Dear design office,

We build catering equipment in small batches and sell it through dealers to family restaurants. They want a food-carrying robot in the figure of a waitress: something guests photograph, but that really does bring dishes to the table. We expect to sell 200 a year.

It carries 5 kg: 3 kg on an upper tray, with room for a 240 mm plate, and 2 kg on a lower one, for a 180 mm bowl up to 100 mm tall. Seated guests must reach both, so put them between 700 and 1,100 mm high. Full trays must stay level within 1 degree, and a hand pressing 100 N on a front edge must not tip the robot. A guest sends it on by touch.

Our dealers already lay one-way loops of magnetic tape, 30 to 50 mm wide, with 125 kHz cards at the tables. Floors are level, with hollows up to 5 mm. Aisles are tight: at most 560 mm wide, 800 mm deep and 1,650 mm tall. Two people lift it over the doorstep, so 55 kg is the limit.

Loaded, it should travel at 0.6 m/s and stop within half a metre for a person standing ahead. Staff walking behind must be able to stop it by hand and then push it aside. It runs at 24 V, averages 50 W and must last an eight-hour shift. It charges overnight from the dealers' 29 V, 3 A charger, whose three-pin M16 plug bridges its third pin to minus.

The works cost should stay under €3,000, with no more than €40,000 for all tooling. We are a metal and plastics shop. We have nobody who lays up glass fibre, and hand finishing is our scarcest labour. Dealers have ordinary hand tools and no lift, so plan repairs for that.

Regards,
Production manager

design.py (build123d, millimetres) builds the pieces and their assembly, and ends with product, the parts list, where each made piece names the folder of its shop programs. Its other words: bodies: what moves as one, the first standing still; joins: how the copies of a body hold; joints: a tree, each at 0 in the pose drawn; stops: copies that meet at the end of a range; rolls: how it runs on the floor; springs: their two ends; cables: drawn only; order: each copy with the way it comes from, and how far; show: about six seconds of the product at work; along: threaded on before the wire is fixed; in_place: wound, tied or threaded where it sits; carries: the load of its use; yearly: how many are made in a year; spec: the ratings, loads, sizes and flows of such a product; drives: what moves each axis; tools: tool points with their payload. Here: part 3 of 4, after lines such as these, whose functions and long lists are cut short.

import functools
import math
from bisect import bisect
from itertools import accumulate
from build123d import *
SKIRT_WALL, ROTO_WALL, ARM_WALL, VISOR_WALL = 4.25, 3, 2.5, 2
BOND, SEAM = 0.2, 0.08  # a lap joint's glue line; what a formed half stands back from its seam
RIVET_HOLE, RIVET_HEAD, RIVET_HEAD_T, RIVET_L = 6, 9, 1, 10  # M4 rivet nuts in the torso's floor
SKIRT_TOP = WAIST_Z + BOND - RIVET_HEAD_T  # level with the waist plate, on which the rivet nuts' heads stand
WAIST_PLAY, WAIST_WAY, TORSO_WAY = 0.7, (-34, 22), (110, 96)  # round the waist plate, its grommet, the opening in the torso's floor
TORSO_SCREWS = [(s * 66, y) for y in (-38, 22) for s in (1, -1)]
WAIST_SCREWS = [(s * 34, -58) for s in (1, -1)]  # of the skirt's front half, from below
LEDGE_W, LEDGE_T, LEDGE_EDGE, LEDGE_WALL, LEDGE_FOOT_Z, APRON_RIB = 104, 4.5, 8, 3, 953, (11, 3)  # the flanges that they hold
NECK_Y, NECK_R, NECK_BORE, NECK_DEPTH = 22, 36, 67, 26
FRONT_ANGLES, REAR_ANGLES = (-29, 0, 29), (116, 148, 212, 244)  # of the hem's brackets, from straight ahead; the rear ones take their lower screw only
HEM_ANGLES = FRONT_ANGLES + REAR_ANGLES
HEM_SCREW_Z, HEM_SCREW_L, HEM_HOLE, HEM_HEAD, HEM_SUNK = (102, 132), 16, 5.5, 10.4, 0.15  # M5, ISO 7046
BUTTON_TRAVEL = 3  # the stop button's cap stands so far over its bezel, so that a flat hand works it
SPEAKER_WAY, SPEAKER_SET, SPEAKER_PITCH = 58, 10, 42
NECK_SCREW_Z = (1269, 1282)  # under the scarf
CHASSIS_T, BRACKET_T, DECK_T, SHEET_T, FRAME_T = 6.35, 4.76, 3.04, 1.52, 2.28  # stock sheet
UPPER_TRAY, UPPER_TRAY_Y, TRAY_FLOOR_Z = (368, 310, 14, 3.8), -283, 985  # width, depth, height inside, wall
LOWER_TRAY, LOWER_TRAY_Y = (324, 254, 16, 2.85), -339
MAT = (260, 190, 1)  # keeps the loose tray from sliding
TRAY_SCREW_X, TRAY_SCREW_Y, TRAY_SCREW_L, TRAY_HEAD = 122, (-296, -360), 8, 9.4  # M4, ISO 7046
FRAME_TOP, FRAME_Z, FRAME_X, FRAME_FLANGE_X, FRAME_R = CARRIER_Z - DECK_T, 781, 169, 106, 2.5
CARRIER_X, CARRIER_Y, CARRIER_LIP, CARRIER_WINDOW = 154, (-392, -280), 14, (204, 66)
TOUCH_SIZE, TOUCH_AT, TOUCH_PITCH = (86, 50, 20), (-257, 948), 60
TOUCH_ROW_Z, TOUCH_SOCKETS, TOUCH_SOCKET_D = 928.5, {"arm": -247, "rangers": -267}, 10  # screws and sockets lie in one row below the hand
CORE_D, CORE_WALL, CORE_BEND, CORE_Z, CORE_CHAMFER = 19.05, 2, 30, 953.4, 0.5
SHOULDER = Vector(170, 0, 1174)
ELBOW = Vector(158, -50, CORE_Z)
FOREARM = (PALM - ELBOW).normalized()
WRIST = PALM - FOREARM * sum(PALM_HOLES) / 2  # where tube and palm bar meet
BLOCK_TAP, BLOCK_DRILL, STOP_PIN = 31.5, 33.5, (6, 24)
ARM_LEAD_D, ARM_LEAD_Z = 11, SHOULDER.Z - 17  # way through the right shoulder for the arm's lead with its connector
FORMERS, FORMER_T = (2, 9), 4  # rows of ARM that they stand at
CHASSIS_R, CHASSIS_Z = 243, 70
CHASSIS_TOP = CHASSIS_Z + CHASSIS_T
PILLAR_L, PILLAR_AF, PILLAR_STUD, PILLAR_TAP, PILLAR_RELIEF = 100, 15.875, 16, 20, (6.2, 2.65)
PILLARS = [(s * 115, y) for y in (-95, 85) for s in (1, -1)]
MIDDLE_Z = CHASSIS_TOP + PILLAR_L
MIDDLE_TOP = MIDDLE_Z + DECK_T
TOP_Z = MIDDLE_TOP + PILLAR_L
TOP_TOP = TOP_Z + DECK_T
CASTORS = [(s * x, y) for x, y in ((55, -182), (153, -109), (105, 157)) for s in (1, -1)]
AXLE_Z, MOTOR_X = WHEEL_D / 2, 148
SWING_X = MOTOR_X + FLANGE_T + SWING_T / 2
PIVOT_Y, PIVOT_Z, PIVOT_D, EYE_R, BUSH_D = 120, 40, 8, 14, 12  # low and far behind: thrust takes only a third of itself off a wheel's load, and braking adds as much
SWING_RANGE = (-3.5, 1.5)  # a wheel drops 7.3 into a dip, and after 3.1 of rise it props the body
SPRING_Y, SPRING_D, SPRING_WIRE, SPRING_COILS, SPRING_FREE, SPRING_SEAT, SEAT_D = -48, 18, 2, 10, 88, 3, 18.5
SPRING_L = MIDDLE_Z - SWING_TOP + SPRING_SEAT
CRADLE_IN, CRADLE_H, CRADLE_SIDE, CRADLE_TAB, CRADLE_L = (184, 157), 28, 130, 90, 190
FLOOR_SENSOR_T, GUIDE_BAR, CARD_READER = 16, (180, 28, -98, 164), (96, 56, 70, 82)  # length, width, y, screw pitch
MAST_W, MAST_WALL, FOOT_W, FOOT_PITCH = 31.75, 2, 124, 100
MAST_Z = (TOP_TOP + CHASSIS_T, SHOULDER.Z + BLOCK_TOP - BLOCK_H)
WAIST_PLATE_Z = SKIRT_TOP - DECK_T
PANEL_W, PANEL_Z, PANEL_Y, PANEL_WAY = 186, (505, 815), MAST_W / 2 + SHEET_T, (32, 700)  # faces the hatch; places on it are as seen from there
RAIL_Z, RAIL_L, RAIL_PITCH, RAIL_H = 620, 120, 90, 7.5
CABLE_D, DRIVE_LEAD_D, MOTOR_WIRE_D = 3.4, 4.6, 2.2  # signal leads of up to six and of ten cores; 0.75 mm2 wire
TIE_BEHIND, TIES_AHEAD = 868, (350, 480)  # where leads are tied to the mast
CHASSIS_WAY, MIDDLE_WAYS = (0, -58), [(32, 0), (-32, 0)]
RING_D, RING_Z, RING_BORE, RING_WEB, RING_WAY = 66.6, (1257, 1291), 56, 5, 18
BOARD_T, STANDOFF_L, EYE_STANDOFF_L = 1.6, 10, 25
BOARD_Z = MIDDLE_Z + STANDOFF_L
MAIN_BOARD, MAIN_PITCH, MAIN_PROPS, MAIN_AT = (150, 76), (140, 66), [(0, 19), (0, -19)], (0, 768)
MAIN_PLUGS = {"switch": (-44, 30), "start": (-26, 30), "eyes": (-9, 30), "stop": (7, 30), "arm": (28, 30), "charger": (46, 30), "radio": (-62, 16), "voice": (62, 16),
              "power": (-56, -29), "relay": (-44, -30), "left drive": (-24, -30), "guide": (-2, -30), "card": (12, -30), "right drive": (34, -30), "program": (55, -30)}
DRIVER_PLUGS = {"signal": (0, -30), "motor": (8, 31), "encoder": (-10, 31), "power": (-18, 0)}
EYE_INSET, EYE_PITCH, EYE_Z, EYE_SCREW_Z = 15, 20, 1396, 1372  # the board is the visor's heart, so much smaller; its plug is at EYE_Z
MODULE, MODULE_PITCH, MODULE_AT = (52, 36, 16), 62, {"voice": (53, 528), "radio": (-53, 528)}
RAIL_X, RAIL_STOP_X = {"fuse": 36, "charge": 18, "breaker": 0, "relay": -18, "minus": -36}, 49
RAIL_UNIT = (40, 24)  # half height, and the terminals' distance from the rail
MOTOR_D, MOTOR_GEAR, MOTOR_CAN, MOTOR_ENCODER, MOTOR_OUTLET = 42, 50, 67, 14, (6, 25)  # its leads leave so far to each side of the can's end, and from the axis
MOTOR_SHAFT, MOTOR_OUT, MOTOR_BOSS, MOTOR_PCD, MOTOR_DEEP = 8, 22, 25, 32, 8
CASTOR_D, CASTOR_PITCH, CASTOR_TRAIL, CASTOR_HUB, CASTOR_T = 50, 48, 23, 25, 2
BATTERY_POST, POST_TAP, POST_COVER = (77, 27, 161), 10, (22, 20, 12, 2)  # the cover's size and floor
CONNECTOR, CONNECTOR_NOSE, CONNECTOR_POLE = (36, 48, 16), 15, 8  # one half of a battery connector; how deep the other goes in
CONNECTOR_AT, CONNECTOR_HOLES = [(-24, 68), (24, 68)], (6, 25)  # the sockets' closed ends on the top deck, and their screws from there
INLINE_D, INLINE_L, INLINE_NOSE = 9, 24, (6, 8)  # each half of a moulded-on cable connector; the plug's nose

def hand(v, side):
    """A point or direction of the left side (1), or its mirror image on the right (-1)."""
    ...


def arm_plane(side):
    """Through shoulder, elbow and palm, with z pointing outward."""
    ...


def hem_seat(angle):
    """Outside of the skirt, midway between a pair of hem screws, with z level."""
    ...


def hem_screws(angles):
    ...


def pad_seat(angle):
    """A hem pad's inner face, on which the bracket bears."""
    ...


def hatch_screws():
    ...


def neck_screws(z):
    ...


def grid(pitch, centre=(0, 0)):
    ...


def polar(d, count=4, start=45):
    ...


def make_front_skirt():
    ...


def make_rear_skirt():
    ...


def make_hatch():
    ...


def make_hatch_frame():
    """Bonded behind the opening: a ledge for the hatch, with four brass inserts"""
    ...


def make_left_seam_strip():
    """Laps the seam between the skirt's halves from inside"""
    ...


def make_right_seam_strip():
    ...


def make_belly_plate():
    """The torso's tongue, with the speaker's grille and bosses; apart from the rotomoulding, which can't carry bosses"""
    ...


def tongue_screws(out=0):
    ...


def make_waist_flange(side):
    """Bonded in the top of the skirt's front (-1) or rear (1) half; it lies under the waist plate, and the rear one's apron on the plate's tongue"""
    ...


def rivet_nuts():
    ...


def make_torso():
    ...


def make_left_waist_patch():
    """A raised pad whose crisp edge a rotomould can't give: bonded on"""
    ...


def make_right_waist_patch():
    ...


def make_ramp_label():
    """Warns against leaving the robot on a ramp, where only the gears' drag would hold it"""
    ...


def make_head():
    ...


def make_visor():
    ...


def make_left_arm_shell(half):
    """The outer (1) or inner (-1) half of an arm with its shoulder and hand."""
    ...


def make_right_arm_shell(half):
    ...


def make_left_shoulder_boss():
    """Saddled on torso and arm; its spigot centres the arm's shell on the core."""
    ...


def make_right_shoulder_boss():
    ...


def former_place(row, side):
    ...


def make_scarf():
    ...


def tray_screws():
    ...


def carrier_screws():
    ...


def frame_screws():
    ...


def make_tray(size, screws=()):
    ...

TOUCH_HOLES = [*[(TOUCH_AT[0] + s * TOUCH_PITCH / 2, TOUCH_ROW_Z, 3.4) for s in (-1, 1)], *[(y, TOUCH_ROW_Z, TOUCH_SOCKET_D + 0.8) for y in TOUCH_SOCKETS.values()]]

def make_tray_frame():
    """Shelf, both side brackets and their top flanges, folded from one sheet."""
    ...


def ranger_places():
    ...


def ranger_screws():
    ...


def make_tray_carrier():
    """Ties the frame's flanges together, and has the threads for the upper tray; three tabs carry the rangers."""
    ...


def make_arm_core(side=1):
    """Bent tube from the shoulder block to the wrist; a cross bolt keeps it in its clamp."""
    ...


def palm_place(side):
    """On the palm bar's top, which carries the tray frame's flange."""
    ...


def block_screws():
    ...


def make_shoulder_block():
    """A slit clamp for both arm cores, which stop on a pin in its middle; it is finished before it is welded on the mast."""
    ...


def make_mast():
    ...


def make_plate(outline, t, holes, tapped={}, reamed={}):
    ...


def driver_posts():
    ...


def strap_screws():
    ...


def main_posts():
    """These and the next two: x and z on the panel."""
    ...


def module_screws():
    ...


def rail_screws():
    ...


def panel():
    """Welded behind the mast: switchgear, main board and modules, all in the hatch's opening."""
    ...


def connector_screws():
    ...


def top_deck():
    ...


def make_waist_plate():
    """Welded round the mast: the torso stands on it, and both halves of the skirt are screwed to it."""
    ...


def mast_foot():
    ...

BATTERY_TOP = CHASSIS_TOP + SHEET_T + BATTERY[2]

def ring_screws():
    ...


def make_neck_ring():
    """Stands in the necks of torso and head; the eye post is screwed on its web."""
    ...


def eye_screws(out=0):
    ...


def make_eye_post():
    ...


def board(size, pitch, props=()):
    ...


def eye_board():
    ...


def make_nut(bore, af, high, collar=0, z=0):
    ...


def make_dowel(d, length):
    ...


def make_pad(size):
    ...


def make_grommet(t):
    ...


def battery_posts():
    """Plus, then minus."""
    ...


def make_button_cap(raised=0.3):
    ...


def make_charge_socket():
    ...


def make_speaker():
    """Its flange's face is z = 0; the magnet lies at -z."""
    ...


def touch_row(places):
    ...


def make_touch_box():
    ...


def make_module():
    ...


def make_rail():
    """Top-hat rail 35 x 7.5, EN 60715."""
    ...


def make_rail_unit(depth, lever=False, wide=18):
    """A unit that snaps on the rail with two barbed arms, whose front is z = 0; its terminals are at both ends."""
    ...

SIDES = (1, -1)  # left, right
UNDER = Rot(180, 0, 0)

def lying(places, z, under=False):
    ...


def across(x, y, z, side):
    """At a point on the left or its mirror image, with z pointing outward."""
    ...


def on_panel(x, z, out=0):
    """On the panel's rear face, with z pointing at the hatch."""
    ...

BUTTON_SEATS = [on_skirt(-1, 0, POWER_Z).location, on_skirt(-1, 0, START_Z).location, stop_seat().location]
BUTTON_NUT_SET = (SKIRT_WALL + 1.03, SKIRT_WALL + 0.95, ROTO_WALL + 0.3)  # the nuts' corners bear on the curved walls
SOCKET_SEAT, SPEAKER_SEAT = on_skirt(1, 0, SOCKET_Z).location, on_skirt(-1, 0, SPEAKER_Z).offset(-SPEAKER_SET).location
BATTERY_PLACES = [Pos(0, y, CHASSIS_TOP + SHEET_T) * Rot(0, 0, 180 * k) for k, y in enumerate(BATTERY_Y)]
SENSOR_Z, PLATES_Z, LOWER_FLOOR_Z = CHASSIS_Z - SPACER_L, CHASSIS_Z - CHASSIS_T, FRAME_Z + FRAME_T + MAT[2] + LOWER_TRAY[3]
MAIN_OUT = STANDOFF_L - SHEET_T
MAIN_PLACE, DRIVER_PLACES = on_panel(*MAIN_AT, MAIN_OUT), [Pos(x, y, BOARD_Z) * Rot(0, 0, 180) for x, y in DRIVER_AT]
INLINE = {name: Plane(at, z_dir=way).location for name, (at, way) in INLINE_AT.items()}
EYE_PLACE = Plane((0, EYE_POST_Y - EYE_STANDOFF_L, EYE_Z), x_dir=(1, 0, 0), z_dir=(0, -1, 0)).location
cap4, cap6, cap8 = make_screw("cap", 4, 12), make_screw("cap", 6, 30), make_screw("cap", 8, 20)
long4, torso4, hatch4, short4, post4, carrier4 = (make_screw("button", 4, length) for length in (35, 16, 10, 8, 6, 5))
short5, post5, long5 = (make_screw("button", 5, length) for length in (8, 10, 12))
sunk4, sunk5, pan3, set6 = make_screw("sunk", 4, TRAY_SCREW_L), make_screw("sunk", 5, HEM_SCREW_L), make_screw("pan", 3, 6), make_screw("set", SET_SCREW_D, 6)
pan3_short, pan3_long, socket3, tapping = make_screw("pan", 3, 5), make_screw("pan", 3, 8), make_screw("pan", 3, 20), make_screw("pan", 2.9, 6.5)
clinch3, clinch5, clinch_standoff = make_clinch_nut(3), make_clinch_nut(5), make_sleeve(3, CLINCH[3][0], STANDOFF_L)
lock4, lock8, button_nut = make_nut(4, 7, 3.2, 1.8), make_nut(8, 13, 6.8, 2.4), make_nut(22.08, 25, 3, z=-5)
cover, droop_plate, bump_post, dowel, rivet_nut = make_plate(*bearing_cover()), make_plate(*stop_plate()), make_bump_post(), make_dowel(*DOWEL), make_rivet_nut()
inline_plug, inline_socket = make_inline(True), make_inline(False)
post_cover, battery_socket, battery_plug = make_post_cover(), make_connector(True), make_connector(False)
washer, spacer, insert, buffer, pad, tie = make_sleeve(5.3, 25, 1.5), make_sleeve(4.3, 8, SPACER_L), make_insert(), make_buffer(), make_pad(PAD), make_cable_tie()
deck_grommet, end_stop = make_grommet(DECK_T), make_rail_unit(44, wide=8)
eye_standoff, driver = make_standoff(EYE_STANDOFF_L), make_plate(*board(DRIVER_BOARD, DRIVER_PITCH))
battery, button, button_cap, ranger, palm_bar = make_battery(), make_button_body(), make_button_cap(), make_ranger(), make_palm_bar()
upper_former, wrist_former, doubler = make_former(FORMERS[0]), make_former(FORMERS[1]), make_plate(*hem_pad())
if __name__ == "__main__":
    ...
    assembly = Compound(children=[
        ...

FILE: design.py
        *[p * short5 for p in lying(strap_screws(), MIDDLE_TOP + SHEET_T)],  # Strap screw
        *[p * clinch_standoff for p in lying(driver_posts(), MIDDLE_Z)],  # Deck standoff
        *[p * driver for p in DRIVER_PLACES],  # Driver board
        *[p * pan3 for p in lying(driver_posts(), BOARD_Z + BOARD_T)],  # Driver screw
        Pos(0, 0, TOP_Z) * make_plate(*top_deck()),  # Top deck-1
        *[p * lock8 for p in lying(PILLARS, TOP_TOP)],  # Deck nut
        *[p * battery_socket for p in lying(CONNECTOR_AT, TOP_TOP)],  # Battery socket
        *[p * battery_plug for p in lying(CONNECTOR_AT, TOP_TOP)],  # Battery plug
        *[p * socket3 for p in lying(connector_screws(), TOP_TOP + CONNECTOR[2])],  # Connector screw
        Pos(0, 0, TOP_TOP) * make_plate(*mast_foot()),  # Mast foot-1
        Location() * make_mast(),  # Mast-1
        Location() * make_waist_plate(),  # Waist plate-1
        Pos(0, SHOULDER.Y, SHOULDER.Z) * make_shoulder_block(),  # Shoulder block-1
        Pos(0, SHOULDER.Y, MAST_Z[1]) * make_dowel(*STOP_PIN),  # Stop pin-1

        *[p * cap8 for p in lying(grid((FOOT_PITCH, FOOT_PITCH)), MAST_Z[0])],  # Foot screw
        *[p * lock8 for p in lying(grid((FOOT_PITCH, FOOT_PITCH)), TOP_Z, True)],  # Foot nut
        *[Pos(0, 0, z) * Rot(0, 0, turn) * tie for turn, levels in ((0, [TIE_BEHIND]), (180, TIES_AHEAD)) for z in levels],  # Cable tie
        on_panel(0, 0, -SHEET_T) * make_plate(*panel()),  # Panel-1
        on_panel(*PANEL_WAY) * make_grommet(SHEET_T),  # Panel grommet-1
        *[on_panel(*at, -SHEET_T) * clinch_standoff for at in main_posts()],  # Panel standoff
        MAIN_PLACE * make_plate(*board(MAIN_BOARD, MAIN_PITCH, MAIN_PROPS)),  # Main board-1
        *[on_panel(*at, MAIN_OUT + BOARD_T) * pan3 for at in main_posts()],  # Board screw
        *[on_panel(*at, -SHEET_T) * UNDER * clinch3 for at in module_screws()],  # Module nut
        on_panel(*MODULE_AT["voice"]) * make_module(),  # Voice module-1
        on_panel(*MODULE_AT["radio"]) * make_module(),  # Radio module-1
        *[on_panel(*at, 2) * pan3_short for at in module_screws()],  # Module screw
        on_panel(0, RAIL_Z) * make_rail(),  # Rail-1
        *[on_panel(*at, 1) * short4 for at in rail_screws()],  # Rail screw
        *[on_panel(*at, -SHEET_T) * UNDER * lock4 for at in rail_screws()],  # Rail nut
        on_panel(RAIL_X["fuse"], RAIL_Z, RAIL_H) * make_rail_unit(56),  # Fuse holder-1
        on_panel(RAIL_X["charge"], RAIL_Z, RAIL_H) * make_rail_unit(50),  # Charge fuse-1
        on_panel(RAIL_X["breaker"], RAIL_Z, RAIL_H) * make_rail_unit(60, True),  # Breaker-1
        on_panel(RAIL_X["relay"], RAIL_Z, RAIL_H) * make_rail_unit(62),  # Motor relay-1
        on_panel(RAIL_X["minus"], RAIL_Z, RAIL_H) * make_rail_unit(44),  # Minus terminal-1
        *[on_panel(s * RAIL_STOP_X, RAIL_Z, RAIL_H) * end_stop for s in SIDES],  # Rail stop
        Location() * make_rear_skirt(),  # Rear skirt-1
        Location() * make_left_seam_strip(),  # Left seam strip-1
        Location() * make_right_seam_strip(),  # Right seam strip-1
        Location() * make_hatch_frame(),  # Hatch frame-1
        *[p * Pos(0, 0, -2 * SKIRT_WALL - BOND - 0.1) * UNDER * insert for p in hatch_screws()],  # Hatch insert
        Location() * make_hatch(),  # Hatch-1
        *[p * hatch4 for p in hatch_screws()],  # Hatch screw
        SOCKET_SEAT * make_charge_socket(),  # Charge socket-1
        SOCKET_SEAT * Pos(0, 0, -SKIRT_WALL - 0.25) * UNDER * make_nut(16.08, 18, 2),  # Socket nut-1
        INLINE["Charge lead"] * inline_socket,  # Charge lead socket-1
        INLINE["Charge lead"] * inline_plug,  # Charge lead plug-1
        Location() * make_front_skirt(),  # Front skirt-1
        *[pad_seat(a).location * doubler for a in HEM_ANGLES],  # Hem pad
        *[p * sunk5 for p in hem_screws(FRONT_ANGLES)],  # Front hem screw
        *[p * sunk5 for p in hem_screws(REAR_ANGLES)],  # Rear hem screw
        Location() * make_waist_flange(-1),  # Front waist flange-1
        Location() * make_waist_flange(1),  # Rear waist flange-1
        *[p * short4 for p in lying(WAIST_SCREWS, WAIST_PLATE_Z - LEDGE_T, True) + tongue_screws(LEDGE_T)],  # Waist screw
        Location() * make_belly_plate(),  # Belly plate-1
        SPEAKER_SEAT * make_speaker(),  # Speaker-1
        *[SPEAKER_SEAT * p * tapping for p in lying(grid((SPEAKER_PITCH, SPEAKER_PITCH)), -1, True)],  # Speaker screw
        BUTTON_SEATS[0] * button,  # Power switch-1
        BUTTON_SEATS[0] * button_cap,  # Power button-1
        BUTTON_SEATS[0] * Pos(0, 0, 2 - BUTTON_NUT_SET[0]) * button_nut,  # Power nut-1
        BUTTON_SEATS[1] * button,  # Start switch-1
        BUTTON_SEATS[1] * button_cap,  # Start button-1
        BUTTON_SEATS[1] * Pos(0, 0, 2 - BUTTON_NUT_SET[1]) * button_nut,  # Start nut-1
        BUTTON_SEATS[2] * button,  # Stop switch-1
        BUTTON_SEATS[2] * make_button_cap(BUTTON_TRAVEL),  # Stop button-1
        BUTTON_SEATS[2] * Pos(0, 0, 2 - BUTTON_NUT_SET[2]) * button_nut,  # Stop nut-1
        Location() * make_torso(),  # Torso-1
        *[p * rivet_nut for p in rivet_nuts()],  # Torso nut
        *[p * torso4 for p in lying(TORSO_SCREWS, WAIST_PLATE_Z, True)],  # Torso screw
        INLINE["Shoulder"] * inline_socket,  # Shoulder socket-1
        INLINE["Shoulder"] * inline_plug,  # Shoulder plug-1
        INLINE["Neck"] * inline_socket,  # Neck socket-1
        INLINE["Neck"] * inline_plug,  # Neck plug-1
        Location() * make_left_waist_patch(),  # Left waist patch-1
        Location() * make_right_waist_patch(),  # Right waist patch-1
        Location() * make_ramp_label(),  # Ramp label-1
        Location() * make_arm_core(1),  # Left arm core-1
        Location() * make_arm_core(-1),  # Right arm core-1
        *[palm_place(s) * palm_bar for s in SIDES],  # Palm bar
        *[former_place(FORMERS[0], s) * upper_former for s in SIDES],  # Arm former
        *[former_place(FORMERS[1], s) * wrist_former for s in SIDES],  # Wrist former
        arm_plane(1).offset(SEAM).location * make_left_arm_shell(1),  # Left outer arm shell-1
        arm_plane(1).offset(-SEAM).location * make_left_arm_shell(-1),  # Left inner arm shell-1
        arm_plane(-1).offset(SEAM).location * make_right_arm_shell(1),  # Right outer arm shell-1
        arm_plane(-1).offset(-SEAM).location * make_right_arm_shell(-1),  # Right inner arm shell-1
        Location() * make_left_shoulder_boss(),  # Left shoulder boss-1
        Location() * make_right_shoulder_boss(),  # Right shoulder boss-1
        *[Pos(0, SHOULDER.Y, SHOULDER.Z) * p * cap6 for p in block_screws()],  # Shoulder screw
        Location() * make_tray_frame(),  # Tray frame-1
        *[p * long5 for p in lying(frame_screws(), FRAME_TOP)],  # Frame screw
        Plane((-FRAME_X, *TOUCH_AT), x_dir=(0, -1, 0), z_dir=(-1, 0, 0)).location * make_touch_box(),  # Touch box-1
        *[across(FRAME_X - FRAME_T, y, z, -1) * UNDER * pan3_long for y, z, _ in TOUCH_HOLES[:2]],  # Touch screw
        Location() * make_tray_carrier(),  # Tray carrier-1
        *[p * carrier4 for p in lying(carrier_screws(), FRAME_TOP - FRAME_T, True)],  # Carrier screw
        *[p * ranger for p in ranger_places()],  # Ranger
        *[p * Pos(0, 0, 1.5) * pan3_short for p in ranger_screws()],  # Ranger screw
        Pos(0, UPPER_TRAY_Y, TRAY_FLOOR_Z) * make_tray(UPPER_TRAY, tray_screws()),  # Upper tray-1
        *[p * sunk4 for p in lying(tray_screws(), TRAY_FLOOR_Z - 0.02)],  # Tray screw
        Pos(0, LOWER_TRAY_Y, FRAME_Z + FRAME_T) * make_pad(MAT),  # Shelf mat-1
        Pos(0, LOWER_TRAY_Y, LOWER_FLOOR_Z) * make_tray(LOWER_TRAY),  # Lower tray-1
        Pos(0, NECK_Y, RING_Z[0]) * make_neck_ring(),  # Neck ring-1
        Pos(0, 0, RING_Z[1]) * make_eye_post(),  # Eye post-1
        *[p * UNDER * clinch3 for p in eye_screws(-SHEET_T)],  # Eye nut
        *[Pos(x, y + NECK_Y, RING_Z[1] + SHEET_T) * post4 for x, y in ring_screws()],  # Post screw
        Location() * make_head(),  # Head-1
        *[p * short4 for z in NECK_SCREW_Z for p in neck_screws(z)],  # Neck screw
        *[p * eye_standoff for p in eye_screws()],  # Eye standoff
        EYE_PLACE * make_plate(*eye_board()),  # Eye board-1
        *[p * pan3 for p in eye_screws(EYE_STANDOFF_L + BOARD_T)],  # Eye screw
        Location() * make_visor(),  # Visor-1
        Location() * make_scarf(),  # Scarf-1
    ])


# ================================================================ harness
def lead(d, colour, *corners, moving=None):
    """A cable along corners, each rounded to 3.6 diameters, or to a radius given as a fourth number; its first stretch, up to the first bend, may ride on a moving body."""
    points = [Vector(*tuple(c)[:3]) for c in corners]
    ways = [(b - a).normalized() for a, b in zip(points, points[1:])]
    through = [(points[0], ways[0])]
    for corner, p, a, b in zip(corners[1:], points[1:], ways, ways[1:]):
        reach = (tuple(corner)[3] if len(tuple(corner)) > 3 else 3.6 * d) * math.tan(math.radians(a.get_angle(b) / 2))
        through += [(q, w) for q, w in ((p - a * reach, a), (p + b * reach, b)) if (q - through[-1][0]).dot(a) > 0.5]
    through += [(points[-1], ways[-1])] * ((points[-1] - through[-1][0]).length > 0.5)
    return {"d": d, "finish": colour + " rubber", "through": [[moving if moving and k < 2 else "frame", xyz(p), xyz(w)] for k, (p, w) in enumerate(through)]}


def xyz(v):
    return [round(c, 3) for c in v]


def plug(board, at, reach):
    """Out of a board's plug."""
    return [(board * Pos(*at, BOARD_T + k)).position for k in (1, reach)]


def main(name, reach=24, shift=0):
    return plug(MAIN_PLACE, (MAIN_PLUGS[name][0] + shift, MAIN_PLUGS[name][1]), reach)


def terminal(unit, end, reach, shift):
    """Out of a rail unit's upper (1) or lower (-1) terminal."""
    return [on_panel(RAIL_X[unit], RAIL_Z + end * (RAIL_UNIT[0] + k), RAIL_H + RAIL_UNIT[1] + shift).position for k in (0, reach)]


def link(a, b, end, reach, shift):
    return lead(2.6, "red", *[(*p, 9) for p in terminal(a, end, reach, shift) + terminal(b, end, reach, shift)[::-1]])


def pole(k, sign, reach):
    """Out of the plus (-1) or minus (1) pole of the front (0) or rear (1) battery's socket, or of its plug if the reach is positive."""
    (x, y), mated = CONNECTOR_AT[k], 2 * CONNECTOR[1] - CONNECTOR_NOSE
    return [(x + sign * CONNECTOR_POLE, y + mated * (reach > 0) + step, TOP_TOP + CONNECTOR[2] / 2) for step in (0, reach)]


def battery_leads():
    """Each battery's pair, from its terminals to its plug: the front one's over the strap."""
    z, over, leads = BATTERY_TOP + 2.5, (BATTERY_TOP + TOP_Z) / 2, []
    for k, sign, colour, reach in ((0, -1, "red", 23), (0, 1, "black", 23), (1, -1, "red", 36.5), (1, 1, "black", 23)):
        x, y, _ = (BATTERY_PLACES[k] * battery_posts()[sign > 0] * Pos(-sign * POST_COVER[0] / 2, 0)).position
        end = pole(k, sign, reach)[::-1]
        lane, turn, _ = end[0]
        if k == 0:
            way = [(lane, y, z), (lane, y + 30, over), (lane, turn, over)]
        else:
            way = [(lane, y, z)] if sign < 0 else [(x + 26, y, z), (x + 46, y + 12, over), (lane, y + 12, over)]
        leads.append(lead(3, colour, (x, y, z), *way, *end))
    return leads


def behind(place, depth, reach, shift=0):
    return [(place * Pos(0, 0, -depth - k)).position + Vector(shift, 0, 0) for k in (0, reach)]


def inline(name, half, reach, shift=0):
    """Out of the back of a cable connector's plug (1) or socket (-1)."""
    return [(INLINE[name] * Pos(0, 0, half * (INLINE_L + k))).position + Vector(shift, 0, 0) for k in (0, reach)]


def up_mast(name, lane):
    """From the main board over the panel's top, under the tie behind the mast, and through the waist plate."""
    start, (x, y) = main(name), WAIST_WAY
    return [*start, (start[1].X, start[1].Y, PANEL_Z[1] + 12), *[(lane * CABLE_D, (MAST_W + CABLE_D) / 2 + 0.1, TIE_BEHIND + k) for k in (-15, 15 + 3 * lane)],
            *[(x, y + 4 * lane, SKIRT_TOP + k) for k in (-22, 22)]]


def torso_leads():
    """To the stop button, and to the sockets at shoulder and neck, each with a loop that lets it be drawn out of its hole."""
    shoulder = [(-34, 30, 1125), (-68, 42, 1125), (-68, 42, 1020), (-50, -22, 1020), (-50, 0, 1100), *inline("Shoulder", -1, 14)[::-1]]
    neck = [(20, 52, 1110), (55, 52, 1110), (55, 52, 1020), (26, 40, 1020), (26, 40, 1196), *inline("Neck", -1, 20)[::-1]]
    return [lead(CABLE_D, "black", *up_mast("arm", -1), *shoulder), lead(CABLE_D, "grey", *up_mast("eyes", 1), *neck),
            lead(CABLE_D, "grey", *up_mast("stop", 0), (0, 36, 1135), *behind(BUTTON_SEATS[2], 37, 18)[::-1])]


def touch_socket(name, reach):
    return [(k - FRAME_X, TOUCH_SOCKETS[name], TOUCH_ROW_Z) for k in (0, reach)]


def arm_lead():
    """From the shoulder's plug down beside the core in the formers' slots, out over the palm's inner rim, and in a loop under the hand to the touch box."""
    beside, upper, y, z = arm_plane(1).z_dir * -13, ELBOW - SHOULDER, TOUCH_SOCKETS["arm"], CORE_Z + 16
    shoulder = SHOULDER + beside + upper * ((ARM_LEAD_Z - SHOULDER.Z - beside.Z) / upper.Z)
    wrist = WRIST + beside - FOREARM * 38
    way = [(shoulder.X, 0, ARM_LEAD_Z), SHOULDER + beside + upper * 0.25, (*(ELBOW + beside), CORE_BEND), wrist, (wrist.X - 3, wrist.Y - 19, z), (84, y - 18, z), (84, y, TOUCH_ROW_Z - 16), (130, y, TOUCH_ROW_Z - 16)]
    return lead(CABLE_D, "black", inline("Shoulder", 1, 0)[0], *[(-p[0], *p[1:]) for p in map(tuple, way)], *touch_socket("arm", 18)[::-1])


def ranger_leads():
    """From the touch box under the right hand to the first ranger, and on from each to the next."""
    places, front = ranger_places(), CARRIER_Y[0]
    x, _, z = places[0].position
    first = [*touch_socket("rangers", 17), (-152, -300, TOUCH_ROW_Z - 4), (-156, front + 30, z - 22), (-152, front - 1, z - 17), (x - 8, front - 7, z - 21), (x - 8, front - 7, z - 6.5)]
    hops = [[*behind(a, 3, 14, 1.7), *behind(b, 3, 14, -1.7)[::-1]] for a, b in zip(places, places[1:])]
    return [lead(CABLE_D, "black", *way) for way in (first, *hops)]


def charge_leads():
    """Three cores from the socket, round the batteries to a connector behind the hatch; from there to fuse, minus terminal and main board."""
    return [lead(DRIVE_LEAD_D, "black", *behind(SOCKET_SEAT, 18, 22), (-104, 208, 112), (-106, 146, 220), (-106, 146, 400), *inline("Charge lead", 1, 40)[::-1]),
            lead(2.2, "red", *inline("Charge lead", -1, 25), (-70, 62, RAIL_Z + 72), *terminal("charge", 1, 32, 12)[::-1]),
            lead(2.2, "black", *inline("Charge lead", -1, 12, 2), (-62, 80, RAIL_Z - 44), (-50, 66, RAIL_Z - 80), *terminal("minus", -1, 28, 5)[::-1]),
            lead(1.6, "yellow", *inline("Charge lead", -1, 30, -2), (-70, 62, RAIL_Z + 130), *main("charger", 30)[::-1])]


def motor_leads(s, body):
    """The encoder's lead and the motor's two wires: up in a bow with 30 of slack, through the middle deck, and over to the driver."""
    end, z, (way, y), leads = MOTOR_X - MOTOR_GEAR - MOTOR_CAN, AXLE_Z + MOTOR_OUTLET[1], MIDDLE_WAYS[0], []
    for d, colour, side, shift, name, reach in ((CABLE_D, "grey", -1, 0, "encoder", 38), (MOTOR_WIRE_D, "red", 1, -2, "motor", 28), (MOTOR_WIRE_D, "black", 1, 2, "motor", 22)):
        x, lane = s * (end + side * MOTOR_OUTLET[0] + shift), s * (way + 3.5 * side + 0.7 * shift)
        socket = plug(DRIVER_PLACES[s < 0], (DRIVER_PLUGS[name][0] + shift, DRIVER_PLUGS[name][1]), reach)
        leads.append(lead(d, colour, (x, 0, z), (x, 0, z + 12), (x, -32, z + 28), (lane, -32, z + 46), (lane, y, z + 62), (lane, y, socket[1].Z), *socket[::-1], moving=body))
    return leads


def floor_lead(name, unit, lane):
    """Through the panel, under the ties ahead of the mast, and down in front of the decks."""
    x, front, y = lane * CABLE_D / 2, -(MAST_W + CABLE_D) / 2 - 0.1, CHASSIS_WAY[1]
    start, (u, z) = main(name, 20), (1.8 * lane - PANEL_WAY[0], PANEL_WAY[1])
    return lead(CABLE_D, "black", *start, (u, start[1].Y, z), (u, front - 4 * (lane > 0), z), (x, front, RAIL_Z - 60), (x, front, TOP_TOP + 45), (x, -128, TOP_TOP + 20),
                (x, -128, MIDDLE_Z - 20), (x, y, CHASSIS_TOP + 30), (x, y, SENSOR_Z - 8), (x, unit[2] + math.copysign(unit[1] / 2, y - unit[2]), SENSOR_Z - 8))


def harness():
    series = [pole(0, 1, -12), pole(1, -1, -12)]
    cables = [*battery_leads(), lead(3, "black", *series[0], *[(x, y, z + 25) for _, (x, y, z) in series], *series[1][::-1]),
              lead(3, "red", *pole(0, -1, -12), (-32, 56, 330), (-77, 60, 420), (-77, 55, RAIL_Z + 60), *terminal("fuse", 1, 20, 6)[::-1]),
              lead(3, "black", *pole(1, 1, -12), *terminal("minus", -1, 45, 11)[::-1]),
              link("fuse", "charge", -1, 12, -6), link("fuse", "breaker", -1, 16, 4), link("breaker", "relay", 1, 12, -6), *charge_leads()]
    for colour, unit, k, reach in (("red", "breaker", -1, 31.5), ("black", "minus", 1, 15.5)):
        cables.append(lead(2.2, colour, *terminal(unit, 1, 22, reach - 21.5), *main("power", reach, 2 * k)[::-1]))
    cables.append(lead(CABLE_D, "grey", *terminal("relay", 1, 26, 2.5), *main("relay")[::-1]))
    for s, name, driver in zip(SIDES, ("left", "right"), DRIVER_PLACES):
        for colour, unit, k in (("red", "relay", -1), ("black", "minus", 1)):  # outside the top deck
            end = plug(driver, (DRIVER_PLUGS["power"][0], DRIVER_PLUGS["power"][1] + 4 * k), 50)
            cables.append(lead(2.6, colour, *terminal(unit, -1, 26, -4 - 4 * k - 2 * s), (s * 148, 58 - 3 * k, TOP_TOP + 60), *end[::-1]))
        start, end = main(name + " drive", 42), plug(driver, DRIVER_PLUGS["signal"], 62)
        cables += [*motor_leads(s, name + " swing"), lead(DRIVE_LEAD_D, "grey", *start, (s * 88, start[1].Y, RAIL_Z + 85), (s * 150, 90, TOP_TOP + 60), *end[::-1])]
    cables += [floor_lead("guide", GUIDE_BAR, 1), floor_lead("card", CARD_READER, -1)]
    for name, (x, z) in MODULE_AT.items():
        cables.append(lead(CABLE_D, "grey", *main(name, 18), *[on_panel(1.28 * x, level, out).position for level, out in ((RAIL_Z + 60, 24), (z + 10, MODULE[2] + 16), (z + 10, MODULE[2]))]))
    x, z = MODULE_AT["voice"]
    cables.append(lead(CABLE_D, "black", *[on_panel(x + MODULE[0] / 2 + k, z + 13, 10).position for k in (0, 32)], (-110, -25, z + 40), (-34, -32, 870), *behind(SPEAKER_SEAT, 32, 16, -10)[::-1]))
    for name, place, level in (("switch", BUTTON_SEATS[0], 845), ("start", BUTTON_SEATS[1], 830)):
        start = main(name)
        cables.append(lead(CABLE_D, "black", *start, (start[1].X, start[1].Y, level), (start[1].X, -26, level), *behind(place, 37, 22)[::-1]))
    cables.append(lead(CABLE_D, "grey", inline("Neck", 1, 0)[0], (0, NECK_Y + 2, EYE_Z), EYE_PLACE.position))
    return [*cables, *torso_leads(), arm_lead(), *ranger_leads()]


# ================================================================ product
def n(name, *numbers):
    """Copies by number: n("Pin", 1, 3) gives Pin-1, Pin-2 and Pin-3."""
    return [f"{name}-{k}" for k in range(numbers[0], numbers[-1] + 1)]


def made(folder, material, finish, **more):
    return {"folder": folder, "material": material, "finish": finish, **more}


def unit(name, material, finish, grams, **more):
    return {"bought": name, "material": material, "finish": finish, "grams": grams, **more}


def thread(male, d, pitch, z0, z1, at=(0, 0)):
    return {"male": male, "d": d, "pitch": pitch, "from": [*at, z0], "to": [*at, z1]}


def cross_screw(d, pitch, length, head, finish, grams):
    return unit(f"countersunk screw with cross recess, ISO 7046, M{d} x {length}", "zinc steel", finish, grams, threads=[thread(True, d, pitch, (d - head) / 2, -length)])


def put(copies, way, travel):
    return {"put": [copies] if isinstance(copies, str) else copies, "from": xyz(way), "travel": travel}


def group(name, steps):
    return {"group": name, "steps": [{"put": steps[0]}, *steps[1:]]}


def built(name, steps, way, travel):
    return [group(name, steps), put("@" + name, way, travel)]


def out_of(place):
    return Plane(place).z_dir


UP, DOWN, AHEAD, ASTERN = (0, 0, 1), (0, 0, -1), (0, -1, 0), (0, 1, 0)
WHITE, BLUE, STEEL, BLACK = "#f2f2f4 paint", "#1560d0 paint", "mild steel S235", "black plastic"
GEAR_MOTOR = "planetary gear motor 42 mm, 24 V, 110 rpm, 2.7 N m, with 0.75 mm2 flying leads and a cabled encoder"
CASTOR = "swivel castor, top plate 60 x 60, 50 x 20 rubber, 40 kg"
WHEEL = "polyurethane drive wheel 150 x 30, aluminium centre, bore 15 with keyway"
SOCKET = "charging socket M16, 3 pins, 7 A, with nut"
CONNECTORS = "battery connector, 2 poles, keyed, 50 A, socket and plug"
BUTTONS = {"Power": ("panel push button 22 mm, latching, flush, 5 A, lit 24 V", "stainless steel", "#30e080 plastic"),
           "Start": ("panel push button 22 mm, momentary, flush, 5 A", "black plastic", "#12303a plastic"),
           "Stop": ("panel push button 22 mm, latching, raised, 5 A, normally closed with positive opening", "stainless steel", "stainless steel")}
RAIL_UNITS = ("Fuse holder", "Charge fuse", "Breaker", "Motor relay", "Minus terminal")
# Screws that clamp metal on metal in the base, the drives, the shoulders and the hands go in with medium threadlocker; the tray's screws hold only the tray, and go in dry at 0.4 N m
SCREWS = {"ISO7380 M6x8": ("Castor screw",), "ISO7380 M6x10": ("Fork screw", "Bracket screw"), "ISO7380 M6x12": ("Guide screw",), "ISO7380 M4x35": ("Sensor screw", "Cover screw"),
          "ISO4762 M4x12": ("Motor screw",), "ISO4026 M6x6": ("Set screw",), "ISO7380 M5x12": ("Wheel screw", "Plate screw", "Frame screw"), "ISO7380 M5x8": ("Cradle screw", "Strap screw"),
          "ISO4762 M8x20": ("Pillar screw", "Foot screw"), "ISO7040 M8": ("Deck nut", "Foot nut"), "ISO10511 M4": ("Rail nut",), "ISO7045 M3x6": ("Board screw", "Driver screw", "Eye screw"),
          "ISO7380 M4x6": ("Post screw",), "ISO7380 M4x10": ("Hatch screw",), "ISO7380 M4x8": ("Neck screw", "Rail screw", "Waist screw"), "TAPPING 2.9x6.5": ("Speaker screw",),
          "ISO4762 M6x30": ("Shoulder screw",), "ISO7045 M3x8": ("Touch screw",), "ISO7045 M3x5": ("Ranger screw", "Module screw"),
          "ISO7380 M4x5": ("Carrier screw",), "ISO7380 M4x16": ("Torso screw",), "ISO7380 M5x10": ("Terminal screw",), "ISO7045 M3x20": ("Connector screw",), "ISO2338 4x10": ("Fork dowel",), "ISO2338 6x24": ("Stop pin",),
          "DIN6799 6": ("Pivot clip",), "INSERT M4x4": ("Hatch insert",), "CLINCH M3": ("Eye nut", "Module nut"), "CLINCH M5": ("Strap nut",), "STANDOFF M3x10": ("Panel standoff", "Deck standoff"),
          "FOOT 10x3": ("Droop buffer", "Bump buffer"), "BEARING 6002": ("Bearing inner ring", "Bearing outer ring")}
HANDS = ((1, 1, "Left", "left"), (2, -1, "Right", "right"))  # copy number, side, names
CASTOR_NUMBERS = range(1, len(CASTORS) + 1)


def drive_steps(k, s, name):
    out, pair, four = (s, 0, 0), (2 * k - 1, 2 * k), (4 * k - 3, 4 * k)
    bearing = lambda i: [f"Bearing inner ring-{i}", f"Bearing outer ring-{i}"]
    steps = [[f"Gearbox-{k}", f"Motor-{k}", f"Gearbox shaft-{k}"], put(f"Motor flange-{k}", out, 40), put(n("Motor screw", *four), out, 40), put(f"@{name} axle", out, 40),
             put(f"Swing arm-{k}", out, 60), put(f"Pivot bush-{pair[0]}", (1, 0, 0), 15), put(f"Pivot bush-{pair[1]}", (-1, 0, 0), 15), put(f"Bearing cover-{k}", out, 40),
             put(n("Cover screw", *four), out, 45), put(f"Key-{k}", (0, -s, 0), 15), put([f"Wheel centre-{k}", f"Wheel tread-{k}"], out, 40),
             put(f"Wheel washer-{k}", out, 20), put(f"Wheel screw-{k}", out, 25)]
    axle = group(name + " axle", [[f"Axle-{k}"], put(bearing(pair[0]), out, 60), put(f"Bearing spacer-{k}", out, 50), put(bearing(pair[1]), out, 50),  # pressed on the bare axle
                                  put(f"Set screw-{k}", (0, -s, 0), 15)])  # it is tightened later, through the flange
    return [put(f"Pivot fork-{k}", DOWN, 20), put(n("Fork screw", *pair), DOWN, 55), put(f"Suspension spring-{k}", DOWN, 120), axle, *built(name + " drive", steps, DOWN, 160),
            put(f"Pivot pin-{k}", (-s, 0, 0), 41), put(f"Pivot clip-{k}", DOWN, 25),
            *built(name + " stop", [[f"Stop plate-{k}"], put(f"Droop buffer-{k}", UP, 10)], DOWN, 20), put(n("Plate screw", *pair), DOWN, 20)]


def battery_steps(k, *moves):
    """Wired on the bench; it comes from behind, over the cradle's wall."""
    steps = [[f"Battery-{k}"], put([f"Terminal fuse-{k}", f"Terminal cover-{k}"], UP, 20), put(n("Terminal screw", 2 * k - 1, 2 * k), UP, 25)]
    return [group(f"battery {k}", steps), {"put": [f"@battery {k}"], "path": [*moves, [0, 0, CRADLE_H], [0, 200, 0]]}]


def hem_steps(half, angles):
    return [put(f"{half} hem screw-{k}", out_of(place), 20) for k, place in enumerate(hem_screws(angles), 1)]


def pad_steps(angles):
    return [put(f"Hem pad-{HEM_ANGLES.index(a) + 1}", -hem_seat(a).z_dir, 20) for a in angles]


def arm_steps(k, s, Name, name):
    out = arm_plane(s).z_dir
    steps = [[f"{Name} arm core-1"], put(f"Palm bar-{k}", hand(FOREARM, s), 20),
             *[put(f"{former}-{k}", -Plane(former_place(row, s)).y_dir, 40) for former, row in zip(("Arm former", "Wrist former"), FORMERS)],
             put(f"{Name} inner arm shell-1", (-s, 0, 0), 190), put(f"{Name} outer arm shell-1", out, 50), put(f"{Name} shoulder boss-1", (-s, 0, 0), 170)]
    if s < 0:  # its lead is laid in before the shells are bonded, and is plugged outside the torso, 70 before the arm is home
        steps.append(put("Shoulder plug-1", (1, 0, 0), 30))
    return built(name + " arm", steps, (s, 0, 0), 160)


def ranger_steps():
    return [put(copies, out_of(place), 20) for k, place in enumerate(ranger_places(), 1) for copies in (f"Ranger-{k}", n("Ranger screw", 2 * k - 1, 2 * k))]


def button_steps(name, place):
    return [put([f"{name} switch-1", f"{name} button-1"], out_of(place), 45), put(f"{name} nut-1", -out_of(place), 40)]


product = {
    "name": "Humanoid restaurant waiter robot",
    "yearly": 200,
    "pieces": {
        "Front skirt": made("front_skirt", "ABS", WHITE), "Rear skirt": made("rear_skirt", "ABS", BLUE), "Hatch": made("hatch", "ABS", BLUE),
        "Hatch frame": made("hatch_frame", "ABS", "white plastic"), "Hem pad": made("hem_pad", "ABS", "white plastic"), "Torso": made("torso", "PA6", BLUE), "Head": made("head", "PA6", WHITE, inside="black paint"),
        "Visor": made("visor", "acrylic", "#2a0808 clear plastic"), "Belly plate": made("belly_plate", "PA12", BLUE),
        "Front waist flange": made("front_waist_flange", "PA12", "white plastic"), "Rear waist flange": made("rear_waist_flange", "PA12", "white plastic"),
        **{f"{Name} seam strip": made(f"{name}_seam_strip", "ABS", "white plastic") for _, _, Name, name in HANDS},
        **{f"{Name} waist patch": made(f"{name}_waist_patch", "PA12", WHITE) for _, _, Name, name in HANDS},
        **{f"{Name} shoulder boss": made(f"{name}_shoulder_boss", "PA12", BLUE) for _, _, Name, name in HANDS},
        **{f"{Name} {half} arm shell": made(f"{name}_{half}_arm_shell", "ABS", WHITE) for _, _, Name, name in HANDS for half in ("outer", "inner")},
        **{f"{Name} arm core": made(f"{name}_arm_core", STEEL, "grey paint") for _, _, Name, name in HANDS},
        "Palm bar": made("palm_bar", STEEL, "grey paint"), "Arm former": made("arm_former", "ABS", "white plastic"), "Wrist former": made("wrist_former", "ABS", "white plastic"),
        "Upper tray": made("upper_tray", "ABS", "white plastic"), "Lower tray": made("lower_tray", "ABS", "white plastic"),
        "Tray frame": made("tray_frame", "aluminium 5052-H32", WHITE), "Tray carrier": made("tray_carrier", STEEL, WHITE),
        "Chassis plate": made("chassis_plate", STEEL, "dark grey paint"), "Middle deck": made("middle_deck", STEEL, "dark grey paint"), "Top deck": made("top_deck", STEEL, "dark grey paint"),
        "Pillar": made("pillar", "free-cutting steel 11SMnPb30", "zinc steel", threads=[thread(False, 8, 1.25, 0, PILLAR_TAP), thread(True, 8, 1.25, PILLAR_L + PILLAR_RELIEF[1], PILLAR_L + PILLAR_STUD)]),
        "Mast": made("mast", STEEL, "grey paint"), "Mast foot": made("mast_foot", STEEL, "grey paint"), "Shoulder block": made("shoulder_block", STEEL, "grey paint"),
        "Panel": made("panel", STEEL, "grey paint"), "Waist plate": made("waist_plate", STEEL, "grey paint"), "Stop plate": made("stop_plate", STEEL, "zinc steel"),
        "Skirt bracket": made("skirt_bracket", STEEL, "zinc steel"), "Battery cradle": made("battery_cradle", STEEL, "zinc steel"), "Battery strap": made("battery_strap", STEEL, "zinc steel"),
        "Swing arm": made("swing_arm", "aluminium 6061-T6", "aluminium"), "Motor flange": made("motor_flange", "aluminium 6061-T6", "aluminium"),
        "Axle": made("axle", "steel C45", "steel"), "Bearing spacer": made("bearing_spacer", "free-cutting steel 11SMnPb30", "steel"), "Bearing cover": made("bearing_cover", STEEL, "zinc steel"),
        "Pivot fork": made("pivot_fork", STEEL, "zinc steel"), "Pivot pin": made("pivot_pin", "steel C45", "steel"),
        "Suspension spring": made("suspension_spring", "spring steel", "blackened steel"), "Spring guide": made("spring_guide", "aluminium 6061-T6", "aluminium"),
        "Bump post": made("bump_post", "aluminium 6061-T6", "aluminium"), "Neck ring": made("neck_ring", "aluminium 6061-T6", "aluminium"), "Eye post": made("eye_post", STEEL, "blackened steel"),
        "Main board": made("main_board", "FR4", "green"), "Driver board": made("driver_board", "FR4", "green"), "Eye board": made("eye_board", "FR4", "black"),
        **{piece: {"bought": size, **({"finish": "zinc steel"} if "screw" in piece else {})} for size, names in SCREWS.items() for piece in names},

        "Front hem screw": cross_screw(5, 0.8, HEM_SCREW_L, HEM_HEAD, "zinc steel", 2.6), "Tray screw": cross_screw(4, 0.7, TRAY_SCREW_L, TRAY_HEAD, "zinc steel", 1),
        "Rear hem screw": cross_screw(5, 0.8, HEM_SCREW_L, HEM_HEAD, BLUE, 2.6),  # bought with coloured heads, and fitted after the skirt is painted
        "Gearbox": unit(GEAR_MOTOR, "steel and zinc", "steel", 350, threads=[thread(False, 4, 0.7, 0, -MOTOR_DEEP, at) for at in polar(MOTOR_PCD)]),
        "Motor": unit(GEAR_MOTOR, "zinc steel", "grey zinc steel", 352), "Gearbox shaft": unit(GEAR_MOTOR, "steel C45", "steel", 11.8),
        "Wheel centre": unit(WHEEL, "aluminium", "aluminium", 340), "Wheel tread": unit(WHEEL, "polyurethane", "#d86018 plastic", 150),
        "Castor plate": unit(CASTOR, "zinc steel", "zinc steel", 86), "Castor fork": unit(CASTOR, "zinc steel", "zinc steel", 93), "Castor wheel": unit(CASTOR, "rubber", "grey", 33),
        "Pivot bush": unit("flanged sintered bush 8 x 12 x 8, flange 16 x 2", "sintered bronze SINT-A50, oil-soaked", "bronze", 4.5),
        "Key": unit("parallel key DIN 6885 A 5 x 5 x 16", "steel C45", "steel", 2.9), "Wheel washer": unit("penny washer M5 x 25", "zinc steel", "zinc steel", 5.5),
        "Sensor spacer": unit("aluminium spacer, plain, M4 x 15", "aluminium", "aluminium", 1.4),
        "Torso nut": unit("blind rivet nut M4, flat head, sheet 0.5-3, steel", "zinc steel", "zinc steel", 1.4, threads=[thread(False, 4, 0.7, -5.5, -RIVET_L)]),
        "Eye standoff": unit(f"male-female hexagon standoff M3 x {EYE_STANDOFF_L} + 6, 5.5 across flats, brass", "brass", "brass", 5.5,
                             threads=[thread(True, 3, 0.5, -0.75, -6), thread(False, 3, 0.5, EYE_STANDOFF_L, EYE_STANDOFF_L - 6)]),
        **{f"{name} grommet": unit(f"rubber grommet for a 20 mm hole, 20 x 15, {t} mm panel", "rubber", "black rubber", grams, flexible=True) for name, t, grams in (("Chassis", 6.4, 2.8), ("Deck", 3, 2.2), ("Panel", 1.5, 1.9))},
        "Cable tie": unit("cable tie 3.6 x 200, nylon, 180 N", "PA6", "black plastic", 1, flexible=True),
        "Strap pad": unit("self-adhesive EPDM foam tape 20 x 6, 30 long", "foam", "black foam", 0.5),
        "Shelf mat": unit("self-adhesive non-slip silicone mat 260 x 190 x 1", "silicone", "white silicone", 55),
        "Ramp label": unit("self-adhesive warning label 56 x 28 x 0.5, printed 'Level floors only: rolls away on ramps'", "PC", "#f2c200 plastic", 1),
        "Battery": unit("sealed lead-acid traction battery 12 V, 20 Ah over two hours, 181 x 77 x 167", "ABS and lead", BLACK, 7000,
                        threads=[thread(False, 5, 0.8, BATTERY_POST[2], BATTERY_POST[2] - POST_TAP, tuple(at.position)[:2]) for at in battery_posts()]),
        "Terminal fuse": unit("bolt-on battery terminal fuse M5, 25 A, in an insulating cover", "PA6", "red plastic", 12), "Terminal cover": unit("battery terminal M5 in an insulating cover", "PA6", BLACK, 8),
        "Battery socket": unit(CONNECTORS, "PC", "grey plastic", 35), "Battery plug": unit(CONNECTORS, "PC", "grey plastic", 35),
        **{f"{name} {half}": unit(f"moulded-on round cable connector 9 mm, keyed, {poles}, socket and plug", "PVC", BLACK, 2.5) for name, poles in (("Shoulder", "6 poles, 1 A"), ("Neck", "2 poles, 2 A"), ("Charge lead", "3 poles, 5 A"))
           for half in ("socket", "plug")},
        "Rail": unit("top-hat rail 35 x 7.5, 120 long", "zinc steel", "zinc steel", 41), "Fuse holder": unit("rail fuse holder 10 x 38 with 15 A fuse", "PA6", "light grey plastic", 60),
        "Breaker": unit("rail circuit breaker, 1 pole, 10 A, 60 V DC", "PA6", "white plastic", 110), "Motor relay": unit("rail relay, coil 24 V 40 mA, contact 16 A, with a tungsten pre-contact for 800 A of inrush", "PA6", "orange plastic", 70),
        "Minus terminal": unit("rail distribution terminal, 6 ways, 32 A", "PA6", "blue plastic", 45), "Rail stop": unit("snap-on end stop for top-hat rail", "PA6", "grey plastic", 10),
        "Charge fuse": unit("rail fuse terminal with blocking diode, 5 A", "PA6", "grey plastic", 40),
        "Guide sensor": unit("magnetic tape guide sensor, 160 wide, 24 V 60 mA, TTL serial", "aluminium", "black paint", 180),
        "Card reader": unit("RFID card reader 125 kHz, 5 V 60 mA, Wiegand", "ABS", BLACK, 90),
        "Voice module": unit("voice module with 3 W amplifier, 5 V, serial, in a flanged case", "ABS", BLACK, 35), "Radio module": unit("radio module 2.4 GHz, 5 V 40 mA, serial, in a flanged case", "ABS", "grey plastic", 30),
        "Speaker": unit("loudspeaker with square flange, 52 mm, 8 ohm, 5 W", "zinc steel", "black paint", 105),
        "Ranger": unit("infrared time-of-flight distance sensor, 0.03 to 2 m, 27 degrees, 5 V 33 mA", "ABS", "#301018 plastic", 4),
        "Touch box": unit("touch switch in a surface box 86 x 50 x 20, 5 V 15 mA", "zinc alloy", "#8c8a90 paint", 90, threads=[thread(False, 3, 0.5, 0, 7, at) for at in touch_row([y for y, _, _ in TOUCH_HOLES[:2]])]),
        "Charge socket": unit(SOCKET, "zinc alloy, nickel plated", "nickel", 12, threads=[thread(True, 16, 1, 0, -14)]), "Socket nut": unit(SOCKET, "brass", "nickel", 1.4, threads=[thread(False, 16, 1, 0, 2)]),
        **{f"{name} switch": unit(sold, "stainless steel 304", ring, 29, threads=[thread(True, 22, 1, 0, -16)]) for name, (sold, ring, _) in BUTTONS.items()},
        **{f"{name} button": unit(sold, "stainless steel 304", cap, 4.8) for name, (sold, _, cap) in BUTTONS.items()},
        **{f"{name} nut": unit(sold, "nickel brass", "nickel", 5, threads=[thread(False, 22, 1, -2, -5)]) for name, (sold, _, _) in BUTTONS.items()},
        "Scarf": unit("printed polyester neck scarf 500 x 500", "fabric", "#8a2f96 fabric", 25, flexible=True),
    },
    "bodies": {
        "frame": ["Chassis plate-1"],
        **{f"{name} swing": [f"{p}-{k}" for p in ("Swing arm", "Gearbox", "Motor", "Motor flange", "Bearing cover")] + n("Pivot bush", 2 * k - 1, 2 * k) + n("Bearing outer ring", 2 * k - 1, 2 * k)
           + n("Motor screw", 4 * k - 3, 4 * k) + n("Cover screw", 4 * k - 3, 4 * k) for k, _, _, name in HANDS},
        **{f"{name} wheel": [f"{p}-{k}" for p in ("Axle", "Gearbox shaft", "Set screw", "Bearing spacer", "Key", "Wheel centre", "Wheel tread", "Wheel washer", "Wheel screw")]
           + n("Bearing inner ring", 2 * k - 1, 2 * k) for k, _, _, name in HANDS},
        **{f"castor {part} {k}": [f"Castor {part}-{k}"] for k in CASTOR_NUMBERS for part in ("fork", "wheel")},
        **{f"{name.lower()} button": [f"{name} button-1"] for name in BUTTONS},
    },
    "joins": [
        ["Mast-1", "Mast foot-1", "weld"], ["Mast-1", "Shoulder block-1", "weld"], ["Mast-1", "Waist plate-1", "weld"], ["Mast-1", "Panel-1", "weld"],  # MIG fillets; stitches on the panel
        *[[f"{Name} arm core-1", f"Palm bar-{k}", "weld"] for k, _, Name, _ in HANDS], *[[f"{Name} arm core-1", "Shoulder block-1", "clamp"] for _, _, Name, _ in HANDS],
        ["Stop pin-1", "Shoulder block-1", "press"], *[[dowel, "Chassis plate-1", "press"] for dowel in n("Fork dowel", 1, 4)],  # m6 in H7
        *[[nut, "Torso-1", "crimp"] for nut in n("Torso nut", 1, 4)],
        *[[f"Pivot bush-{i}", f"Swing arm-{(i + 1) // 2}", "press"] for i in range(1, 5)],  # sold r7, in an H7 hole; drawn at the hole's size
        *[[f"Droop buffer-{k}", f"Stop plate-{k}", "glue"] for k in (1, 2)], *[[f"Bump buffer-{k}", f"Bump post-{k}", "glue"] for k in (1, 2)],  # self-adhesive
        *[[copy, "Rail-1", "snap"] for copy in [f"{name}-1" for name in RAIL_UNITS] + n("Rail stop", 1, 2)], *[[tie, "Mast-1", "tie"] for tie in n("Cable tie", 1, 3)],
        *[[pad, "Battery strap-1", "glue"] for pad in n("Strap pad", 1, 2)], ["Shelf mat-1", "Tray frame-1", "glue"],
        *[[f"{Name} seam strip-1", "Front skirt-1", "glue"] for _, _, Name, _ in HANDS],  # the rear half only laps them: after the hatch, six screws free it for batteries and drivers
        *[[f"{half} waist flange-1", f"{half} skirt-1", "glue"] for half in ("Front", "Rear")],
        *[[f"Hem pad-{k}", "Front skirt-1" if a in FRONT_ANGLES else "Rear skirt-1", "glue"] for k, a in enumerate(HEM_ANGLES, 1)],
        ["Hatch frame-1", "Rear skirt-1", "glue"], ["Belly plate-1", "Front skirt-1", "glue"],  # shells are bonded with methacrylate, the nylon primed
        *[[insert, "Hatch frame-1", "press"] for insert in n("Hatch insert", 1, 4)],  # knurled, and melted in from behind
        *[[f"{Name} waist patch-1", "Torso-1", "glue"] for _, _, Name, _ in HANDS],
        ["Ramp label-1", "Torso-1", "glue"],  # self-adhesive
        *[[f"{former}-{k}", f"{Name} {part}-1", "glue"] for k, _, Name, _ in HANDS for former in ("Arm former", "Wrist former") for part in ("arm core", "inner arm shell", "outer arm shell")],
        *[[f"{Name} inner arm shell-1", f"{Name} {part}-1", "glue"] for _, _, Name, _ in HANDS for part in ("outer arm shell", "shoulder boss")],
        *[[nut, sheet, "press"] for name, count, sheet in (("Eye nut", 2, "Eye post-1"), ("Module nut", 4, "Panel-1"), ("Panel standoff", 6, "Panel-1"),
                                                         ("Strap nut", 2, "Middle deck-1"), ("Deck standoff", 8, "Middle deck-1")) for nut in n(name, 1, count)],  # self-clinching: the sheet flows into their undercut
        ["Visor-1", "Head-1", "glue"],  # a silicone bead, cut with a wire to change the eye board
        *[[battery, "Battery cradle-1", "rests"] for battery in n("Battery", 1, 2)],  # between its walls with 3 of play, pressed down by the strap's foam
        ["Lower tray-1", "Shelf mat-1", "rests"], ["Scarf-1", "Head-1", "tie"],
    ],
    "joints": [
        *[{"name": f"{name} suspension", "type": "hinge", "on": "frame", "moves": f"{name} swing", "at": [s * SWING_X, PIVOT_Y, PIVOT_Z], "axis": [-1, 0, 0], "range": list(SWING_RANGE)} for _, s, _, name in HANDS],
        *[{"name": f"{name} wheel", "type": "hinge", "on": f"{name} swing", "moves": f"{name} wheel", "at": [s * SWING_X, 0, AXLE_Z], "axis": [1, 0, 0]} for _, s, _, name in HANDS],
        *[{"name": f"swivel {k}", "type": "hinge", "on": "frame", "moves": f"castor fork {k}", "at": [x, y, CHASSIS_Z - 8], "axis": [0, 0, 1]} for k, (x, y) in enumerate(CASTORS, 1)],
        *[{"name": f"castor {k}", "type": "hinge", "on": f"castor fork {k}", "moves": f"castor wheel {k}", "at": [x, y + CASTOR_TRAIL, CASTOR_D / 2], "axis": [1, 0, 0]} for k, (x, y) in enumerate(CASTORS, 1)],
        *[{"name": name.lower(), "type": "slide", "on": "frame", "moves": f"{name.lower()} button", "at": xyz(place.position), "axis": xyz(-out_of(place)), "range": [0, BUTTON_TRAVEL]} for name, place in zip(BUTTONS, BUTTON_SEATS)],
    ],  # the power and stop buttons latch inside, as sold; neck, shoulders and elbows are rigid
    "stops": [{"joint": f"{name} suspension", "at": end, "between": [f"Swing arm-{k}", f"{stop} buffer-{k}"]} for k, _, _, name in HANDS for end, stop in zip(SWING_RANGE, ("Droop", "Bump"))],
    # Each spring (4 N/mm) presses with 50 N, which puts 88 N on its wheel. The drives give 88 N at most: the castors stay down to 140 N of thrust empty, and to 110 N of braking loaded.
    # Pushed sideways at the shoulder, the far castors lift at 36 N (44 loaded); the resistance then rises all the way, through 57 N at 2 degrees, and it overturns at 68 N (73 loaded).
    # With the rated load on, the rear castors stay down to at least 140 N on the lower tray's front edge, and it overturns above 170 N there
    "springs": [{"copy": f"Suspension spring-{k}", "from": [f"{name} swing", [s * SWING_X, SPRING_Y, MIDDLE_Z - SPRING_L]], "to": ["frame", [s * SWING_X, SPRING_Y, MIDDLE_Z]]} for k, s, _, name in HANDS],
    # 110 rpm on a 150 wheel is 0.86 m/s without load, 0.7 at rated torque (2.8 A); the drivers' 3.4 A limit sets the peak
    # No holding brake: it works on level floors. When it is stopped or loses power, relays put 18 ohm across each motor: 1 A, 55 N in all (80 with the gears' friction, 3 N m a gearbox),
    # which halts it from 0.7 m/s in about 0.3 m without a skid. 2 s later they open the motors' circuits, and it can be pushed
    "drives": [{"joint": f"{name} wheel", "by": [f"Gearbox-{k}", f"Gearbox shaft-{k}"], "rated": 2.7, "peak": 3.3, "speed": 660, "brake": False} for k, _, _, name in HANDS],
    "rolls": {"along": list(AHEAD), "wheels": [*[[f"{name} wheel", f"Wheel tread-{k}"] for k, _, _, name in HANDS], *[[f"castor {k}", f"Castor wheel-{k}"] for k in CASTOR_NUMBERS]]},
    "tools": [{"on": "Upper tray-1", "at": [0, UPPER_TRAY_Y, TRAY_FLOOR_Z], "payload_kg": 3}, {"on": "Lower tray-1", "at": [0, LOWER_TRAY_Y, LOWER_FLOOR_Z], "payload_kg": 2}],
    "carries": [{"on": ["Upper tray-1"], "newtons": 30}, {"on": ["Lower tray-1"], "newtons": 20}],
    # Rails
    #   24 V battery: two 12 V 20 Ah, each with a 25 A fuse on its plus post and its own plug; in series through the 15 A fuse to the 10 A breaker; all returns meet at the minus terminal
    #   29 V charger, 3 A: socket, 5 A fuse and diode (the socket's pins are dead), then in behind the 15 A fuse; the socket's lead unplugs behind the hatch
    #   24 V logic, 1 A: breaker, main board's 1.5 A fuse, power button; it feeds the guide sensor, the eyes, the button's lamp, the relays' coils and the 5 V converter
    #   24 V motors, 6.8 A peak: breaker, motor relay, one red and one black 1.5 mm2 wire to each driver board (3.4 A limit)
    #   5 V, 1.5 A: main board's converter, to encoders, drivers' logic, card reader, voice, radio, rangers and touch box
    # Loads and inputs
    #   each motor: its driver board, by two 0.75 mm2 wires (4.5 A/mm2 at the peak) and a VH plug; its encoder by a four-core lead and an XH plug
    #   each driver board: the main board's "drive" plug, by a ten-core lead with PWM, counts, the brake relays' coils, the motors' rail and the motor's current
    #   a collision stops it: the controller trips at a mean of 1.5 A (39 N), over the 0.6 to 1.1 A of level running and under the 1.9 A at which the wheels slip or the empty robot rears
    #   stop button: "stop" plug; it latches open until it is pressed again, and drops the main board's holding relay, the motor relay and the brake relays, which cut each motor off by themselves
    #   start button: "start" plug; it is dead while the stop is latched, and then alone pulls the holding relay in; the controller drives when it is let go, and not if the motors' rail was live before
    #   charge socket's third pin: "charger" plug; the charger's plug bridges it to minus, which keeps every relay from pulling in
    #   power button: "switch" plug; guide sensor and card reader: "guide" and "card" plugs; speaker: voice module; eye board: "eyes" plug, up through the waist, with a connector in the neck
    #   touch box and the three rangers: "arm" plug, by a six-core lead through the waist, a connector at the shoulder, and down the right arm; it loops on from the box to each ranger
    #   the outer rangers look level; the middle one looks down, and sees from 810 to 490 high at 0.5 m and from 660 to the floor at 1 m
    #   on each board, plugs that are wired differently differ in series or ways
    "cables": harness(),
    "order": [
        {"put": ["Chassis plate-1"]}, put(n("Fork dowel", 1, 4), DOWN, 15),
        *[put([f"Castor {part}-{k}" for part in ("plate", "fork", "wheel")], DOWN, 20) for k in CASTOR_NUMBERS], put(n("Castor screw", 1, 4 * len(CASTORS)), DOWN, 25),
        put("Chassis grommet-1", UP, 15),  # grommets are pinched together, pushed in and let go
        put(n("Sensor spacer", 1, 4), DOWN, 20), put(["Guide sensor-1", "Card reader-1"], DOWN, 20), put(n("Sensor screw", 1, 4), DOWN, 45),
        put("Battery cradle-1", UP, 40), put(n("Cradle screw", 1, 4), UP, 40), put(n("Skirt bracket", 1, len(HEM_ANGLES)), UP, 20), put(n("Bracket screw", 1, len(HEM_ANGLES)), UP, 80),
        put(n("Pillar", 1, 4), UP, 20), put(n("Pillar screw", 1, 4), DOWN, 75),
        *built("middle deck", [["Middle deck-1"], put(n("Strap nut", 1, 2), DOWN, 10), put(n("Spring guide", 1, 2) + n("Bump post", 1, 2), DOWN, 20), put(n("Guide screw", 1, 4), UP, 20), put(n("Bump buffer", 1, 2), DOWN, 10),
                               put(n("Deck grommet", 1, 2), UP, 15), put(n("Deck standoff", 1, 8), DOWN, 15)], UP, 90),
        put(n("Pillar", 5, 8), UP, 25), put(n("Driver board", 1, 2), UP, 20), put(n("Driver screw", 1, 8), UP, 15),
        *[step for k, s, _, name in HANDS for step in drive_steps(k, s, name)],  # from below, as they are changed
        group("block", [["Shoulder block-1"], put("Stop pin-1", DOWN, 30)]),
